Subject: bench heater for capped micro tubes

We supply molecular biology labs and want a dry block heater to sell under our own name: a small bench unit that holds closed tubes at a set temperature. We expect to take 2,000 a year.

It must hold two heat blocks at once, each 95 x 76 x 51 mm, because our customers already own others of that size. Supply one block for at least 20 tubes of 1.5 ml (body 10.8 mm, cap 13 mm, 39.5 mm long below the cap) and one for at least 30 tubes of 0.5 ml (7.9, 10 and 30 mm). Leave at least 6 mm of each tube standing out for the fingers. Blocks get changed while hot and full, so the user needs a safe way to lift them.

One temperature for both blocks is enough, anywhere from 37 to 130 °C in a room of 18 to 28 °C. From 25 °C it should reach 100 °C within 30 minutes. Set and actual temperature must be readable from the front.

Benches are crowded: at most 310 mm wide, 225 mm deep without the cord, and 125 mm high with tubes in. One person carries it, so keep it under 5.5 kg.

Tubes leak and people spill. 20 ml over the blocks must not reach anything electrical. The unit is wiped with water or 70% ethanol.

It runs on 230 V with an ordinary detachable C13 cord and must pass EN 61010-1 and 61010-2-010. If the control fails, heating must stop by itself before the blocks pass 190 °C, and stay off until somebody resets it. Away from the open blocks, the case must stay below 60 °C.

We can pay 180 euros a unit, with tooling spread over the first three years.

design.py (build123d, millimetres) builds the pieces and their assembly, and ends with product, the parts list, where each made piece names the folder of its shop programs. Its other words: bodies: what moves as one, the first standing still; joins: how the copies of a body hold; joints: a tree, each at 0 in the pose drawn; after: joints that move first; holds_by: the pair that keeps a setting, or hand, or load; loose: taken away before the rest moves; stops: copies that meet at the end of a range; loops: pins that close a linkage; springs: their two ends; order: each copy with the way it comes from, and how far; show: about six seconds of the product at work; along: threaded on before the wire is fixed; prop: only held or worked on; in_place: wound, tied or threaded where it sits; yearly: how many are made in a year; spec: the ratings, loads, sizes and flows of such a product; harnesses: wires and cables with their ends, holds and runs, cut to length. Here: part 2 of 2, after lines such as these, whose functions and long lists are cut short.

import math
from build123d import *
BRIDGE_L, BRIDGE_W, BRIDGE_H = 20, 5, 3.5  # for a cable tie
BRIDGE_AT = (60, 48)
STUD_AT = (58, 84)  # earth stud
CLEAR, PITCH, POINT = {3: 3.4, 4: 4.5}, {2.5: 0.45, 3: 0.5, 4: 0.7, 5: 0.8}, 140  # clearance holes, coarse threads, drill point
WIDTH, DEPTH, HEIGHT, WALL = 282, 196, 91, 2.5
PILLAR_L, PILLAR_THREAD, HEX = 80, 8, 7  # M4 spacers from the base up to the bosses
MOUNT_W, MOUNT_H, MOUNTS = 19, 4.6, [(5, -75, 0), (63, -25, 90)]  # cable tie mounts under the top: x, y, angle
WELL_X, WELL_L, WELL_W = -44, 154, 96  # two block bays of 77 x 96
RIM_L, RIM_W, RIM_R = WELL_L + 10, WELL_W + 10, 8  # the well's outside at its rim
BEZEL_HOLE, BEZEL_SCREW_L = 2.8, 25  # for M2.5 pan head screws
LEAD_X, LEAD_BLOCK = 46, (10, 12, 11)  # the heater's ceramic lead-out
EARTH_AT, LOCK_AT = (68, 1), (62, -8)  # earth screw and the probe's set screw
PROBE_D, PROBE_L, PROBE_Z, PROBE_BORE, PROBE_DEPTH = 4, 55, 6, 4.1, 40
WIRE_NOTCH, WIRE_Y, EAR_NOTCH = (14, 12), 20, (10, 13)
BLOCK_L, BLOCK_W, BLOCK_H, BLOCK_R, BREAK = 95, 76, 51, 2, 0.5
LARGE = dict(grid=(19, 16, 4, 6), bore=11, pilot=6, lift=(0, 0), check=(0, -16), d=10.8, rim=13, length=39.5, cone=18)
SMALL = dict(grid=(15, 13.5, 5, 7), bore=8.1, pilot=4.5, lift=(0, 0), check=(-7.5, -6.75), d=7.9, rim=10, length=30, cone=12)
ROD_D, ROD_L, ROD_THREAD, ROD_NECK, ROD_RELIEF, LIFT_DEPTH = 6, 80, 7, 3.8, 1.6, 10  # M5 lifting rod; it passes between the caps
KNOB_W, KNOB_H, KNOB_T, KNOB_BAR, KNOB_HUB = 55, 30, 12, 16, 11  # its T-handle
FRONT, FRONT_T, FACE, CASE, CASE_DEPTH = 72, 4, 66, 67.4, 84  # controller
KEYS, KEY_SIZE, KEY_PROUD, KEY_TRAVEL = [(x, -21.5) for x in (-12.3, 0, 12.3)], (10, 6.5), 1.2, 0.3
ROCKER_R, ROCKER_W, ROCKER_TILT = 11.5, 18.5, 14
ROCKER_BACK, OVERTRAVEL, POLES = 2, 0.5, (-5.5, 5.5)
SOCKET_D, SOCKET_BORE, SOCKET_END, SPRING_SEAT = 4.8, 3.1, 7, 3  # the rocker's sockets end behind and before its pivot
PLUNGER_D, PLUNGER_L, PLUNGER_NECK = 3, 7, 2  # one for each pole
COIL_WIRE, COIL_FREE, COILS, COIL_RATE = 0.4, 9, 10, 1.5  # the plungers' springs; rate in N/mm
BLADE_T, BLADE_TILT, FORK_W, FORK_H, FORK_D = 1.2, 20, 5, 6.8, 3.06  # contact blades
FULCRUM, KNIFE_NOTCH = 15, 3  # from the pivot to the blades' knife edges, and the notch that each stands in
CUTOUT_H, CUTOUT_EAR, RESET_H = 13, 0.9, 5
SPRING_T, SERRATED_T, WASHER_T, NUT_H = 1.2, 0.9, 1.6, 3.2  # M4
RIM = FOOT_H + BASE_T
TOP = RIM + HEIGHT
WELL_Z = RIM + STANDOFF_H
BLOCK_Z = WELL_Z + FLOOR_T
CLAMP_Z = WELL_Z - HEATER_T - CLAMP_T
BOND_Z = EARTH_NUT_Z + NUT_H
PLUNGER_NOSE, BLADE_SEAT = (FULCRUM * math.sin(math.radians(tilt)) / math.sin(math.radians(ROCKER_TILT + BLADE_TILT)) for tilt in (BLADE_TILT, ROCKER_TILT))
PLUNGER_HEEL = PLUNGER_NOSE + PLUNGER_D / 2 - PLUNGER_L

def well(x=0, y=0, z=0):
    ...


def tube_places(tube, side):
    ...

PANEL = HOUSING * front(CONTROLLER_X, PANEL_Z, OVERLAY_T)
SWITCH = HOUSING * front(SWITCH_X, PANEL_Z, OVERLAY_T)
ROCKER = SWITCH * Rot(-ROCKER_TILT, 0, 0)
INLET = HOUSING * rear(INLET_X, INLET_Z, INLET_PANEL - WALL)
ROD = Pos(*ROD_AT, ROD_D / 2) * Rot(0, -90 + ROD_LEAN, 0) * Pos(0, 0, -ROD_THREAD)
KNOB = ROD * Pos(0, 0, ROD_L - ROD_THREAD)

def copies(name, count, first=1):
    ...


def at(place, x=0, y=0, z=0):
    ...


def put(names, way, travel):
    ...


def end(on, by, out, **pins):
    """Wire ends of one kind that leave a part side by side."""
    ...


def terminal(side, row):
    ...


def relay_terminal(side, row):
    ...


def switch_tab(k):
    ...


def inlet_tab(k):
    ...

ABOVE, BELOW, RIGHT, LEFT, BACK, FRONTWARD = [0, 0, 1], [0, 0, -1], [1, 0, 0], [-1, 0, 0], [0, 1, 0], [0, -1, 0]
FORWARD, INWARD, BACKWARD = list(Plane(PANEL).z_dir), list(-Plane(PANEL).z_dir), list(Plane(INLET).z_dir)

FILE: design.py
CONTROLLER = "panel PID temperature controller 72 x 72, 230 V 5 W, Pt100 input, 12 V output for SSR"
ROCKER_SWITCH = "rocker switch with green lamp, 31 x 25, 2-pole, 16 A, 230 V, 5 N"
CLICK = [*copies("Rocker spring", 2), *[[f"Rocker plunger-{k}", f"Contact blade-{k}"] for k in (1, 2)]]
KEY_JOINTS = {"set": "Set key-1", "down": "Arrow key-1", "up": "Arrow key-2"}
INSULATION = {"material": "ceramic fibre board", "finish": "white felt"}
SPONGE = {"material": "silicone", "finish": "white silicone sponge"}  # the closed-cell sponge grade, 200 C, 25 kPa at a quarter of squeeze
ROD_TURN = 360 * (ROD_THREAD - BREAK) / PITCH[5]  # from the first thread to the shoulder
TAB_TIP = 16  # from the cut-out's middle
IN_COVER = {"after": "Housing pillar-6"}
MAINS_PLUG, DRIVE_PLUG, PROBE_PLUG = ({"by": kind, "at": place} for kind, place in (("Mini-Fit 2x1", [62, 45, 66]), ("JST SM 2", [121, 28, 44]), ("JST SM 3", [128, 8, 68])))
PROBE_WIRES = {"A": "AWG26 white PTFE", "B": "AWG26 red PTFE", "C": "AWG26 red PTFE"}
PADS = [*copies("Long insulation pad", 2), "Left insulation pad-1", "Right insulation pad-1"]

product = {
    "name": "Dual block dry bath incubator",
    "yearly": 2000,
    "pieces": {
        "Housing": {"folder": "housing", "material": "PC-ABS V0", "finish": "#f1f0e8 plastic"},
        "Front overlay": {"folder": "front_overlay", "material": "polyester film", "finish": "#1b2f96 plastic"},
        "Base": {"folder": "base", "material": "steel DC01", "finish": "black paint"},
        "Well bezel": {"folder": "well_bezel", "material": "PPSU", "finish": "#f4f3ec plastic"},
        "Rim gasket": {"folder": "rim_gasket", **SPONGE},
        "Bezel seal": {"folder": "bezel_seal", **SPONGE},
        "Heat well": {"folder": "heat_well", "material": "aluminium A356", "finish": "dark grey paint"},
        "Heater clamp": {"folder": "heater_clamp", "material": "steel DC01", "finish": "zinc steel"},
        "Standoff": {"folder": "standoff", "material": "ceramic steatite", "finish": "white ceramic"},
        "Floor mat": {"folder": "floor_mat", **INSULATION},
        "Long insulation pad": {"folder": "long_pad", **INSULATION},
        "Left insulation pad": {"folder": "end_pad", **INSULATION},
        "Right insulation pad": {"folder": "lead_pad", **INSULATION},
        "Left block": {"folder": "large_block", "material": "aluminium 6061-T6", "finish": "#2a2022 anodised aluminium"},
        "Right block": {"folder": "small_block", "material": "aluminium 6061-T6", "finish": "#2a2022 anodised aluminium"},
        "Lifting rod": {"folder": "lifting_rod", "material": "stainless steel 303", "finish": "stainless"},
        "Rod knob": {"bought": "T-handle 55 wide, M5 threaded bush, black", "material": "PA6-GF30", "finish": "black plastic", "grams": 17,
                     "threads": [{"male": False, "d": 5, "pitch": PITCH[5], "from": [0, 0, 0], "to": [0, 0, LIFT_DEPTH]}]},
        "Large tube": {"bought": "micro tube 1.5 ml with snap cap", "material": "PP medical", "finish": "#e3b9c0 plastic", "grams": 1, "prop": True},
        "Small tube": {"bought": "micro tube 0.5 ml with snap cap", "material": "PP medical", "finish": "#d9dade plastic", "grams": 0.5, "prop": True},
        "Heater": {"bought": "mica heating plate 112 x 68 x 3, 230 V 200 W, with PTFE leads", "material": "mica", "finish": "#b9ae94 plastic", "grams": 60},
        "Thermal cut-out": {"bought": "ceramic bimetal disc thermal cut-out with manual reset, 170 C, opens when hot, 10 A, flat tabs", "material": "steatite ceramic", "finish": "white ceramic", "grams": 8},
        "Temperature probe": {"bought": "Pt100 temperature sensor 4 x 55, three PTFE leads, 250 C", "material": "stainless steel", "finish": "stainless", "grams": 6},
        "Solid state relay": {"bought": "solid state relay 60 x 45, 10 A 230 V AC, control 3 to 32 V DC", "material": "white plastic, potted", "finish": "white plastic", "grams": 103},
        "Mains inlet": {"bought": "IEC appliance inlet C14, 10 A, with fuse 2 A, snap-in, 2 mm panel", "material": "pa6", "finish": "black plastic", "grams": 17},
        "Power switch": {"bought": ROCKER_SWITCH, "material": "pa66", "finish": "black plastic", "grams": 10},
        "Rocker": {"bought": ROCKER_SWITCH, "material": "pc", "finish": "#0f9a62 plastic, lit", "grams": 4},
        "Rocker spring": {"bought": f"compression spring, wire {COIL_WIRE}, outer {PLUNGER_D}, free length {COIL_FREE}, {COILS} active coils, {COIL_RATE} N/mm", "material": "spring steel", "finish": "spring steel", "grams": 0.1},  # it comes inside the switch
        "Rocker plunger": {"bought": ROCKER_SWITCH, "material": "pa66", "finish": "white plastic", "grams": 0.05},
        "Contact blade": {"bought": ROCKER_SWITCH, "material": "brass", "finish": "silver", "grams": 0.3},
        "Controller": {"bought": CONTROLLER, "material": "abs", "finish": "#8f917f plastic", "grams": 185},
        "Controller face": {"bought": CONTROLLER, "material": "pc", "finish": "#24619e plastic", "grams": 4},
        "Display windows": {"bought": CONTROLLER, "material": "acrylic", "finish": "#33261f plastic", "grams": 1},
        "Measured digits": {"bought": CONTROLLER, "material": "acrylic", "finish": "red, lit", "grams": 0.1},
        "Set digits": {"bought": CONTROLLER, "material": "acrylic", "finish": "#9aa814 plastic, lit", "grams": 0.1},
        "Run lamp": {"bought": CONTROLLER, "material": "acrylic", "finish": "#4f7a1c plastic, lit", "grams": 0.01},
        "Alarm lamp": {"bought": CONTROLLER, "material": "acrylic", "finish": "#3a2420 plastic", "grams": 0.01},
        "Set key": {"bought": CONTROLLER, "material": "abs", "finish": "#1f7fd6 plastic", "grams": 0.2},
        "Arrow key": {"bought": CONTROLLER, "material": "abs", "finish": "#c2500f plastic", "grams": 0.2},
        "Controller terminals": {"bought": CONTROLLER, "material": "zinc steel", "finish": "zinc steel", "grams": 9},
        "Controller clamp": {"bought": CONTROLLER, "material": "abs", "finish": "grey plastic", "grams": 9},
        "Glass tape": {"bought": "glass cloth tape 12 wide, 200 C", "material": "glass fabric", "finish": "white fabric", "grams": 3},
        "Foot": {"bought": "screw-on rubber foot 25 x 12 for M5", "material": "rubber", "finish": "black rubber", "grams": 6},
        "Foot bush": {"bought": "STANDOFF M5x6"},
        "Relay bush": {"bought": "STANDOFF M4x6"},
        "Foot screw": {"bought": "ISO7045 M5x8"},
        "Earth stud": {"bought": "STUD M4x15"},
        "Earth nut": {"bought": "ISO4032 M4"},
        "Earth screw": {"bought": "ISO7045 M4x8"},
        "Relay screw": {"bought": "ISO7045 M4x8"},
        "Standoff screw": {"bought": "ISO7045 M4x40", "finish": "stainless"},
        "Clamp screw": {"bought": "ISO7045 M4x12"},
        "Housing screw": {"bought": "ISO7045 M4x8"},
        "Cut-out screw": {"bought": "ISO7045 M3x6"},
        "Probe set screw": {"bought": "ISO4026 M3x4"},
        "Insert": {"bought": "INSERT M4x8"},
        "Housing pillar": {"bought": "male-female hexagon standoff M4 x 80 + 8, 7 across flats, brass", "material": "brass", "finish": "brass", "grams": 28,
                           "threads": [{"male": False, "d": 4, "pitch": PITCH[4], "from": [0, 0, 0], "to": [0, 0, PILLAR_THREAD]},
                                       {"male": True, "d": 4, "pitch": PITCH[4], "from": [0, 0, PILLAR_L], "to": [0, 0, PILLAR_L + PILLAR_THREAD]}]},
        "Washer": {"bought": "thick washer M4, DIN 7349, 4.3 x 12 x 1.6", "material": "steel", "finish": "zinc steel", "grams": 1.2},
        "Hole plug": {"bought": "hole plug 6 mm, flat head 8.5, panel 0.8 to 2.5", "material": "pa66", "finish": "black plastic", "grams": 0.21},
        "Tie mount": {"bought": "self-adhesive cable tie mount 19 x 19", "material": "pa66", "finish": "white plastic", "grams": 0.8},
        "Spring washer": {"bought": "spring lock washer M4, DIN 7980, square section, 4.1 x 7 x 1.2", "material": "spring steel", "finish": "zinc steel", "grams": 0.2},
        "Serrated washer": {"bought": "serrated lock washer M4 with outer teeth, DIN 6798 A, 4.3 x 8", "material": "spring steel", "finish": "zinc steel", "grams": 0.1},
        "Screw seal": {"bought": "silicone flat washer 2.6 x 5 x 1, 200 C", "material": "silicone", "finish": "white silicone", "grams": 0.02},
        "Bezel screw": {"bought": "pan head screw ISO 7045 M2.5 x 25, A2", "material": "stainless steel", "finish": "stainless", "grams": 1.1,
                        "threads": [{"male": True, "d": 2.5, "pitch": PITCH[2.5], "from": [0, 0, -1.5], "to": [0, 0, -BEZEL_SCREW_L]}]},
    },
    "bodies": {
        "frame": ["Base-1"],
        "rocker": ["Rocker-1", *copies("Rocker spring", 2)],
        **{f"plunger {k}": [f"Rocker plunger-{k}"] for k in (1, 2)},
        **{f"blade {k}": [f"Contact blade-{k}"] for k in (1, 2)},
        **{f"{name} key": [key] for name, key in KEY_JOINTS.items()},
        "left block": ["Left block-1", *copies("Large tube", 23, 2)],
        "right block": ["Right block-1", *copies("Small tube", 33, 2)],
        "large tube": ["Large tube-1"],
        "small tube": ["Small tube-1"],
        "rod": ["Lifting rod-1", "Rod knob-1"],
    },
    "joins": [
        *[[part, "Base-1", "press"] for part in ("Earth stud-1", *copies("Foot bush", 4), *copies("Relay bush", 2))],  # clinched: the sheet flows into a groove under each head
        *[[insert, "Housing-1", "press"] for insert in copies("Insert", 6)],  # knurled, and melted in with a hot tip
        *[[part, "Housing-1", "glue"] for part in ("Front overlay-1", *copies("Tie mount", 2))],
        ["Rod knob-1", "Lifting rod-1", "glue"],  # thread locker, so that the rod comes out of a block before the knob comes off
        ["Power switch-1", "Housing-1", "snap"],
        ["Mains inlet-1", "Housing-1", "snap"],
        *[[plug, "Base-1", "snap"] for plug in copies("Hole plug", 2)],
        ["Controller clamp-1", "Controller-1", "snap"],
        ["Controller terminals-1", "Controller-1", "snap"],
        *[[part, "Controller-1", "glue"] for part in ("Controller face-1", "Display windows-1", *copies("Run lamp", 2), "Alarm lamp-1")],
        *[[part, "Display windows-1", "glue"] for part in ("Measured digits-1", "Set digits-1")],
        *[[tape, pad, "glue"] for tape in copies("Glass tape", 2) for pad in PADS],
        *[[tube, "Left block-1", "rests"] for tube in copies("Large tube", 23, 2)],
        *[[tube, "Right block-1", "rests"] for tube in copies("Small tube", 33, 2)],
    ],
    "joints": [
        {"name": "power", "type": "hinge", "on": "frame", "moves": "rocker", "at": at(SWITCH), "axis": RIGHT, "range": [0, 2 * ROCKER_TILT], "holds_by": ["Rocker plunger-1", "Contact blade-1"]},
        *[{"name": f"plunger {k}", "type": "slide", "on": "rocker", "moves": f"plunger {k}", "at": at(ROCKER, x, 0, -PLUNGER_HEEL), "axis": list(Plane(ROCKER).z_dir), "range": [0, PLUNGER_NOSE + BLADE_SEAT - FULCRUM]} for k, x in enumerate(POLES, 1)],
        *[{"name": f"blade {k}", "type": "hinge", "on": "frame", "moves": f"blade {k}", "at": at(SWITCH, x, 0, -FULCRUM), "axis": LEFT, "range": [0, 2 * BLADE_TILT]} for k, x in enumerate(POLES, 1)],
        *[{"name": name, "type": "slide", "on": "frame", "moves": f"{name} key", "at": at(PANEL, *place, FRONT_T), "axis": INWARD, "range": [0, KEY_TRAVEL]} for name, place in zip(KEY_JOINTS, KEYS)],
        {"name": "left block", "type": "slide", "on": "frame", "moves": "left block", "at": at(well(-WELL_L / 4, 0, BLOCK_Z)), "axis": ABOVE, "range": [0, 60], "loose": True},
        {"name": "right block", "type": "slide", "on": "frame", "moves": "right block", "at": at(well(WELL_L / 4, 0, BLOCK_Z)), "axis": ABOVE, "range": [0, 60], "loose": True},
        {"name": "large tube", "type": "slide", "on": "left block", "moves": "large tube", "at": at(tube_places(LARGE, -1)[0]), "axis": ABOVE, "range": [0, 45], "loose": True},
        {"name": "small tube", "type": "slide", "on": "right block", "moves": "small tube", "at": at(tube_places(SMALL, 1)[0]), "axis": ABOVE, "range": [0, 35], "loose": True},
        {"name": "rod", "type": "slide", "on": "frame", "moves": "rod", "at": at(KNOB, z=KNOB_H - KNOB_BAR / 2), "axis": ABOVE, "range": [0, 60], "loose": True},
    ],
    "stops": [{"joint": "power", "at": angle, "between": ["Contact blade-1", "Power switch-1"]} for angle in (0, 2 * ROCKER_TILT)],
    "loops": [{"between": [f"plunger {k}", f"blade {k}"], "at": at(ROCKER, x, 0, -PLUNGER_NOSE), "axis": RIGHT} for k, x in enumerate(POLES, 1)],
    "springs": [{"copy": f"Rocker spring-{k}", "from": ["rocker", at(ROCKER, x, 0, SPRING_SEAT)], "to": [f"plunger {k}", at(ROCKER, x, 0, -PLUNGER_HEEL)]} for k, x in enumerate(POLES, 1)],
    "order": [
        {"put": ["Base-1"]},
        put(["Earth stud-1", *copies("Foot bush", 4)], BELOW, 20),
        put(copies("Relay bush", 2), ABOVE, 20),
        put(["Serrated washer-1"], ABOVE, 20),
        put(copies("Foot", 4), BELOW, 20),
        put(copies("Foot screw", 4), BELOW, 25),
        put(["Solid state relay-1"], ABOVE, 30),
        put(copies("Relay screw", 2), ABOVE, 40),
        put(copies("Hole plug", 2), BELOW, 15),
        put(["Floor mat-1"], ABOVE, 30),
        put(copies("Standoff", 4), ABOVE, 30),
        {"group": "well", "steps": [
            {"put": ["Heat well-1"]},
            put(["Heater-1"], BELOW, 20),
            put(["Heater clamp-1"], BELOW, 25),
            put(copies("Spring washer", 4), BELOW, 20),
            put(copies("Clamp screw", 4), BELOW, 30),
            put(["Thermal cut-out-1"], BELOW, 25),
            put(copies("Cut-out screw", 2), BELOW, 25),
            put(["Temperature probe-1"], RIGHT, 55),
            put(["Probe set screw-1"], BELOW, 20),
            put(["Spring washer-9"], BELOW, 20),
            put(["Earth screw-1"], BELOW, 25),
        ]},
        put(["@well"], ABOVE, 40),
        put(copies("Washer", 4), BELOW, 20),
        put(copies("Spring washer", 4, 5), BELOW, 20),
        put(copies("Standoff screw", 4), BELOW, 55),
        put(["Earth nut-1"], ABOVE, 20),
        put(["Serrated washer-2"], ABOVE, 20),
        put(["Earth nut-2"], ABOVE, 20),
        put(["Left insulation pad-1"], LEFT, 25),
        put(["Right insulation pad-1"], RIGHT, 16),
        put(["Long insulation pad-1"], [0, -1, 0], 25),
        put(["Long insulation pad-2"], [0, 1, 0], 25),
        {"put": copies("Glass tape", 2), "in_place": "wound"},
        {"group": "cover", "steps": [
            {"put": ["Housing-1"]},
            put([*copies("Insert", 6), *copies("Tie mount", 2)], BELOW, 15),
            put(["Front overlay-1"], FORWARD, 10),
            {"group": "switch", "steps": [  # it is bought whole; its own maker puts it together
                {"put": ["Rocker-1"]},
                put(copies("Rocker spring", 2), list(-Plane(ROCKER).z_dir), 15),
                put(copies("Rocker plunger", 2), list(-Plane(ROCKER).z_dir), 15),
                put(["Power switch-1", *copies("Contact blade", 2)], INWARD, 20)]},
            put(["@switch"], FORWARD, 35),
            put(["Mains inlet-1"], BACKWARD, 40),
            {"group": "controller", "steps": [  # it is wired on the bench, and its leads go in first
                {"put": ["Controller-1", "Controller face-1", "Display windows-1", "Measured digits-1", "Set digits-1", *copies("Run lamp", 2), "Alarm lamp-1", *KEY_JOINTS.values(), "Controller terminals-1"]}]},
            put(["@controller"], FORWARD, 95),
            {"put": ["Controller clamp-1"], "path": [[90 * v for v in INWARD], [0, 0, -90]]},
            put(copies("Housing pillar", 6), BELOW, 90),
        ]},
        put(["@cover"], ABOVE, 100),
        put(copies("Housing screw", 6), BELOW, 25),
        put(["Rim gasket-1", "Bezel seal-1"], ABOVE, 25),
        put(["Well bezel-1"], ABOVE, 25),
        put(copies("Screw seal", 4), ABOVE, 20),
        put(copies("Bezel screw", 4), ABOVE, 35),
        put(["Left block-1", "Right block-1"], ABOVE, 60),
        put([*copies("Large tube", 24), *copies("Small tube", 34)], ABOVE, 45),
        {"group": "rod", "steps": [{"put": ["Lifting rod-1"]}, put(["Rod knob-1"], list(Plane(ROD).z_dir), 15)]},
        put(["@rod"], ABOVE, 20),
    ],
    "harnesses": [  # cover and base part at three plugs and the inlet's earth tab; the leads let the cover rise 150
        {"name": "Cover mains", "after": "Controller terminals-1",
         "ends": {
             "supply": end("Controller terminals-1", "fork", RIGHT, L=terminal(-1, 7), N=terminal(-1, 6)) | {"row": INWARD},
             "inlet": end("Mains inlet-1", "spade 6.3", list(-Plane(INLET).z_dir), L=inlet_tab(0), N=inlet_tab(1)) | IN_COVER,
             "switch_in": end("Power switch-1", "flag", ABOVE, L=switch_tab(0), N=switch_tab(1)) | IN_COVER,
             "switch_out": end("Power switch-1", "flag", BELOW, L=switch_tab(2), N=switch_tab(3)) | IN_COVER,
             "plug": {**MAINS_PLUG, "out": FRONTWARD, "mates": "Base mains.socket"}},
         "holds": {"y1": {"at": [-35, -78, 86], "along": RIGHT}, "y2": {"at": [63, -5, 93], "along": BACK},
                   **{f"t{k}": {"tie": f"Tie mount-{k}", "at": [x, y, TOP - WALL - MOUNT_H - 3], "along": BACK if angle else RIGHT, **IN_COVER} for k, (x, y, angle) in enumerate(MOUNTS, 1)}},
         "runs": [["switch_in", 55, [-72, -76, 84], "y1"], ["switch_out", 85, [-72, -78, 36], [-55, -80, 60], "y1"], ["y1", 42, "t1", 95, [36, -68, 87], [50, -64, 87], [61, -50, 94], "t2", 21, "y2"],
                  ["y2", 80, [68, 10, 90], [84, 8, 78], [86, -8, 66], "supply"], ["y2", 70, [64, 12, 93], [84, 28, 78], "inlet"],
                  ["supply", 95, [90, -8, 62], [84, 8, 56], [64, 12, 62], "plug"]],
         "wires": [["L", "inlet.L", "switch_in.L", "0.75 mm2 brown silicone", 0.9], ["N", "inlet.N", "switch_in.N", "0.75 mm2 blue silicone", 0.9],
                   ["L switched", "switch_out.L", "supply.L", "0.75 mm2 red silicone", 0.9], ["L switched", "supply.L", "plug.1", "0.75 mm2 red silicone", 0.9],
                   ["N switched", "switch_out.N", "supply.N", "0.75 mm2 blue silicone", 0.9], ["N switched", "supply.N", "plug.2", "0.75 mm2 blue silicone", 0.9]]},
        {"name": "Base mains", "after": "Standoff screw-4",
         "ends": {
             "socket": {**MAINS_PLUG, "out": BACK, "mates": "Cover mains.plug"},
             "inlet": {"on": "Mains inlet-1", "by": "spade 6.3", "at": inlet_tab(2), "out": list(-Plane(INLET).z_dir)},
             "relay": end("Solid state relay-1", "fork", BACK, line=relay_terminal(1, 1), load=relay_terminal(-1, 1)) | {"row": ABOVE},
             "stud": {"on": "Earth stud-1", "by": "ring M4", "at": [*STUD_AT, RIM + SERRATED_T], "out": FRONTWARD, "row": ABOVE},
             "bond": {"on": "Earth stud-1", "by": "ring M4", "at": [*STUD_AT, BOND_Z], "out": [-0.4, -0.9, 0], "row": ABOVE, "after": "Earth nut-1"},
             "well": {"on": "Earth screw-1", "by": "ring M4", "at": at(well(*EARTH_AT, WELL_Z)), "out": BACK, "row": BELOW, "after": "Earth screw-1"},
             "cutout": {"on": "Thermal cut-out-1", "by": "spade 6.3", "at": at(well(0, TAB_TIP, WELL_Z - CUTOUT_H)), "out": BACK, "after": "Earth screw-1"},
             "heater": {"on": "Heater-1", "by": "lead", "at": at(well(LEAD_X + LEAD_BLOCK[0] / 2, 3, CLAMP_Z - 6)), "out": RIGHT}},
         "holds": {"t1": {"tie": "Base-1", "at": [*BRIDGE_AT, RIM + BRIDGE_H + 3.6], "along": BACK}, "y1": {"at": [40, WIRE_Y, 29], "along": RIGHT}},
         "runs": [["t1", 90, [66, 80, 36], [90, 88, 36], "relay"], ["t1", 60, "stud"], ["t1", 54, "bond"],
                  ["t1", 220, [60, 72, 35], [75, 82, 46], [115, 70, 48], [118, 40, 62], [105, 30, 76], "inlet"],
                  ["t1", 120, [58, 70, 35], [56, 86, 55], [60, 82, 72], "socket"],
                  ["t1", 55, [56, 24, 25], "y1"], ["y1", 105, [-10, 30, 29], [-38, 42, 30], "cutout"], ["y1", 39, [20, 10, 30], "heater"], ["y1", 30, [26, 22, 34], "well"]],
         "wires": [["L switched", "socket.1", "relay.line", "0.75 mm2 red silicone", 0.9], ["N switched", "socket.2", "heater.1", "0.75 mm2 blue PTFE", 0.9],
                   ["L pulsed", "relay.load", "cutout.1", "0.75 mm2 black PTFE", 0.9],
                   ["PE", "inlet.1", "stud.1", "0.75 mm2 green-yellow silicone"], ["PE", "bond.1", "well.1", "0.75 mm2 green-yellow PTFE"]]},
        {"name": "Heater lead", "after": "Earth screw-1",
         "ends": {"heater": {"on": "Heater-1", "by": "lead", "at": at(well(LEAD_X, -LEAD_BLOCK[1] / 2, CLAMP_Z - 6)), "out": FRONTWARD},
                  "cutout": {"on": "Thermal cut-out-1", "by": "spade 6.3", "at": at(well(0, -TAB_TIP, WELL_Z - CUTOUT_H)), "out": FRONTWARD}},
         "runs": [["heater", 75, [-8, -30, 29], [-34, -40, 29], "cutout"]],
         "wires": [["L heater", "cutout.1", "heater.1", "0.75 mm2 white PTFE", 0.9]]},
        {"name": "Output tail", "after": "Controller terminals-1",
         "ends": {"output": end("Controller terminals-1", "fork", LEFT, plus=terminal(1, 3), minus=terminal(1, 2)) | {"row": INWARD},
                  "plug": {**DRIVE_PLUG, "out": FRONTWARD, "mates": "Relay drive.socket"}},
         "runs": [["output", 60, [98, -10, 38], [108, 0, 42], [122, 4, 44], "plug"]],
         "wires": [["SSR+", "output.plus", "plug.1", "AWG22 red 600 V", 0.02], ["SSR-", "output.minus", "plug.2", "AWG22 black 600 V", 0.02]]},
        {"name": "Relay drive", "after": "Earth nut-2",
         "ends": {"socket": {**DRIVE_PLUG, "out": BACK, "mates": "Output tail.plug"},
                  "relay": end("Solid state relay-1", "fork", FRONTWARD, plus=relay_terminal(1, -1), minus=relay_terminal(-1, -1)) | {"row": ABOVE}},
         "runs": [["relay", 110, [94, -4, 34], [90, 10, 43], [95, 45, 42], [112, 52, 43], "socket"]],
         "wires": [["SSR+", "socket.1", "relay.plus", "AWG22 red 600 V", 0.02], ["SSR-", "socket.2", "relay.minus", "AWG22 black 600 V", 0.02]]},
        {"name": "Input tail", "after": "Controller terminals-1",
         "ends": {"input": end("Controller terminals-1", "fork", LEFT, A=terminal(1, 8), B=terminal(1, 7), C=terminal(1, 6)) | {"row": INWARD},
                  "plug": {**PROBE_PLUG, "out": ABOVE, "mates": "Probe lead.socket"}},
         "runs": [{"via": ["input", 60, [100, -8, 70], [108, 2, 82], [124, 6, 88], "plug"], "cover": "twisted"}],
         "wires": [[f"Pt100 {pin}", f"input.{pin}", f"plug.{k}", wire, 0.001] for k, (pin, wire) in enumerate(PROBE_WIRES.items(), 1)]},
        {"name": "Probe lead", "after": "Glass tape-2",
         "ends": {"probe": {"on": "Temperature probe-1", "by": "lead", "at": at(well(RIM_L / 2 - PROBE_DEPTH + PROBE_L, LOCK_AT[1], WELL_Z + PROBE_Z)), "out": RIGHT, "pitch": 1.2, "row": BACK},
                  "socket": {**PROBE_PLUG, "out": BELOW, "mates": "Input tail.plug"}},
         "runs": [{"via": ["probe", 125, [72, 0, 47], [95, 22, 50], [122, 5, 48], "socket"], "cover": "twisted"}],
         "wires": [[f"Pt100 {pin}", f"probe.{k}", f"socket.{k}", wire, 0.001] for k, (pin, wire) in enumerate(PROBE_WIRES.items(), 1)]},
    ],
    "spec": {
        "size": [WIDTH, None, None], "volts": 230, "watts": 200, "ip": 20, "range_c": [25, 150],  # it only heats: the low end is room + 5
        "hot": {"Heater-1": 170, "Heat well-1": 150, "Left block-1": 150, "Right block-1": 150},
        "mates": [["Left block-1", "heat block"], ["Right block-1", "heat block"], ["Heat well-1", "block bay"], ["Left block-1", "tube 1.5 hole"],
                  ["Right block-1", "tube 0.5 hole"], ["Large tube-1", "tube 1.5"], ["Small tube-1", "tube 0.5"], ["Left block-1", "M5"], ["Right block-1", "M5"]],
        "wetted": ["Large tube-1", "Small tube-1"], "meets": ["water", "ethanol"],
        "acts": [
            {"act": "plug in the cord", "mate": "C13 connector", "from": 18, "to": 0, "grip": "Mains inlet-1", "at": at(INLET, 0, 5, 3), "hold": "Housing-1",
             "by": ["contact springs of the connector"], "curve": [[18, 0], [13, 10], [10, 30], [1, 25], [0, 50]], "source": "usual for IEC 60320"},
            {"act": "lift", "joint": "rod", "from": 0, "to": 60, "grip": "Rod knob-1", "at": at(KNOB, z=KNOB_H - KNOB_BAR / 2), "hold": "Base-1", "by": [], "curve": [[0, 0.34], [60, 0.34]], "source": "worked"},
            {"act": "screw the rod into a block", "mate": "M5 lifting rod", "from": 0, "to": ROD_TURN, "grip": "Left block-1", "at": at(well(-WELL_L / 4, 0, BLOCK_Z + BLOCK_H)), "hold": "Base-1",
             "by": ["thread friction, then the rod's shoulder"], "curve": [[0, 5], [ROD_TURN - 30, 5], [ROD_TURN, 150]], "source": "worked"},
            *[{"act": "lift", "joint": f"{side} block", "from": 0, "to": 60, "grip": f"{side.title()} block-1", "at": at(well(x * WELL_L / 4, 0, BLOCK_Z + BLOCK_H), *tube["lift"]), "hold": "Base-1",
               "by": [], "curve": [[0, newtons], [60, newtons]], "source": "worked"} for side, x, tube, newtons in (("left", -1, LARGE, 8.6), ("right", 1, SMALL, 9.1))],
            {"act": "switch on", "joint": "power", "from": 2 * ROCKER_TILT, "to": 0, "grip": "Rocker-1", "at": at(SWITCH, 0, 9, 2.9), "hold": "Base-1",
             "by": CLICK, "curve": [[28, 5], [21, 2.9], [12, 0], [1, -3.7], [0, 3]], "source": "worked; the data sheet gives 5 N"},
            *[{"act": "key press", "joint": name, "from": 0, "to": KEY_TRAVEL, "grip": key, "at": at(PANEL, *place, FRONT_T - 0.5 + KEY_PROUD), "hold": "Base-1",
               "by": ["snap dome of the bought controller"], "curve": [[0, 0.5], [0.18, 2.5], [0.25, 1.4], [KEY_TRAVEL, 3]], "source": "usual for snap domes"} for (name, key), place in zip(KEY_JOINTS.items(), KEYS)],
            *[{"act": "tube from hole", "joint": f"{size} tube", "from": 0, "to": travel, "grip": f"{size.title()} tube-1", "at": at(tube_places(tube, x)[0], z=-3), "hold": "Base-1",
               "by": [], "curve": [[0, newtons], [travel, newtons]], "source": "worked"} for size, x, tube, travel, newtons in (("large", -1, LARGE, 45, 0.01), ("small", 1, SMALL, 35, 0.005))],
            {"act": "switch off", "joint": "power", "from": 0, "to": 2 * ROCKER_TILT, "grip": "Rocker-1", "at": at(SWITCH, 0, -7.5, 7.1), "hold": "Base-1",
             "by": CLICK, "curve": [[0, 4.6], [7, 2.7], [16, 0], [27, -3.4], [28, 3]], "source": "worked; the data sheet gives 5 N"},
        ],
    },
    "show": [
        {"move": {"power": 2 * ROCKER_TILT, "large tube": 45, "small tube": 35}, "seconds": 1},
        {"move": {"power": 0}, "seconds": 0.5},
        {"light": True, "seconds": 0.5},
        *[{"move": {name: travel}, "seconds": 0.25} for name in ("set", "up", "set") for travel in (KEY_TRAVEL, 0)],
        {"move": {"large tube": 0}, "seconds": 1.2},
        {"move": {"small tube": 0}, "seconds": 1.2},
    ],
}
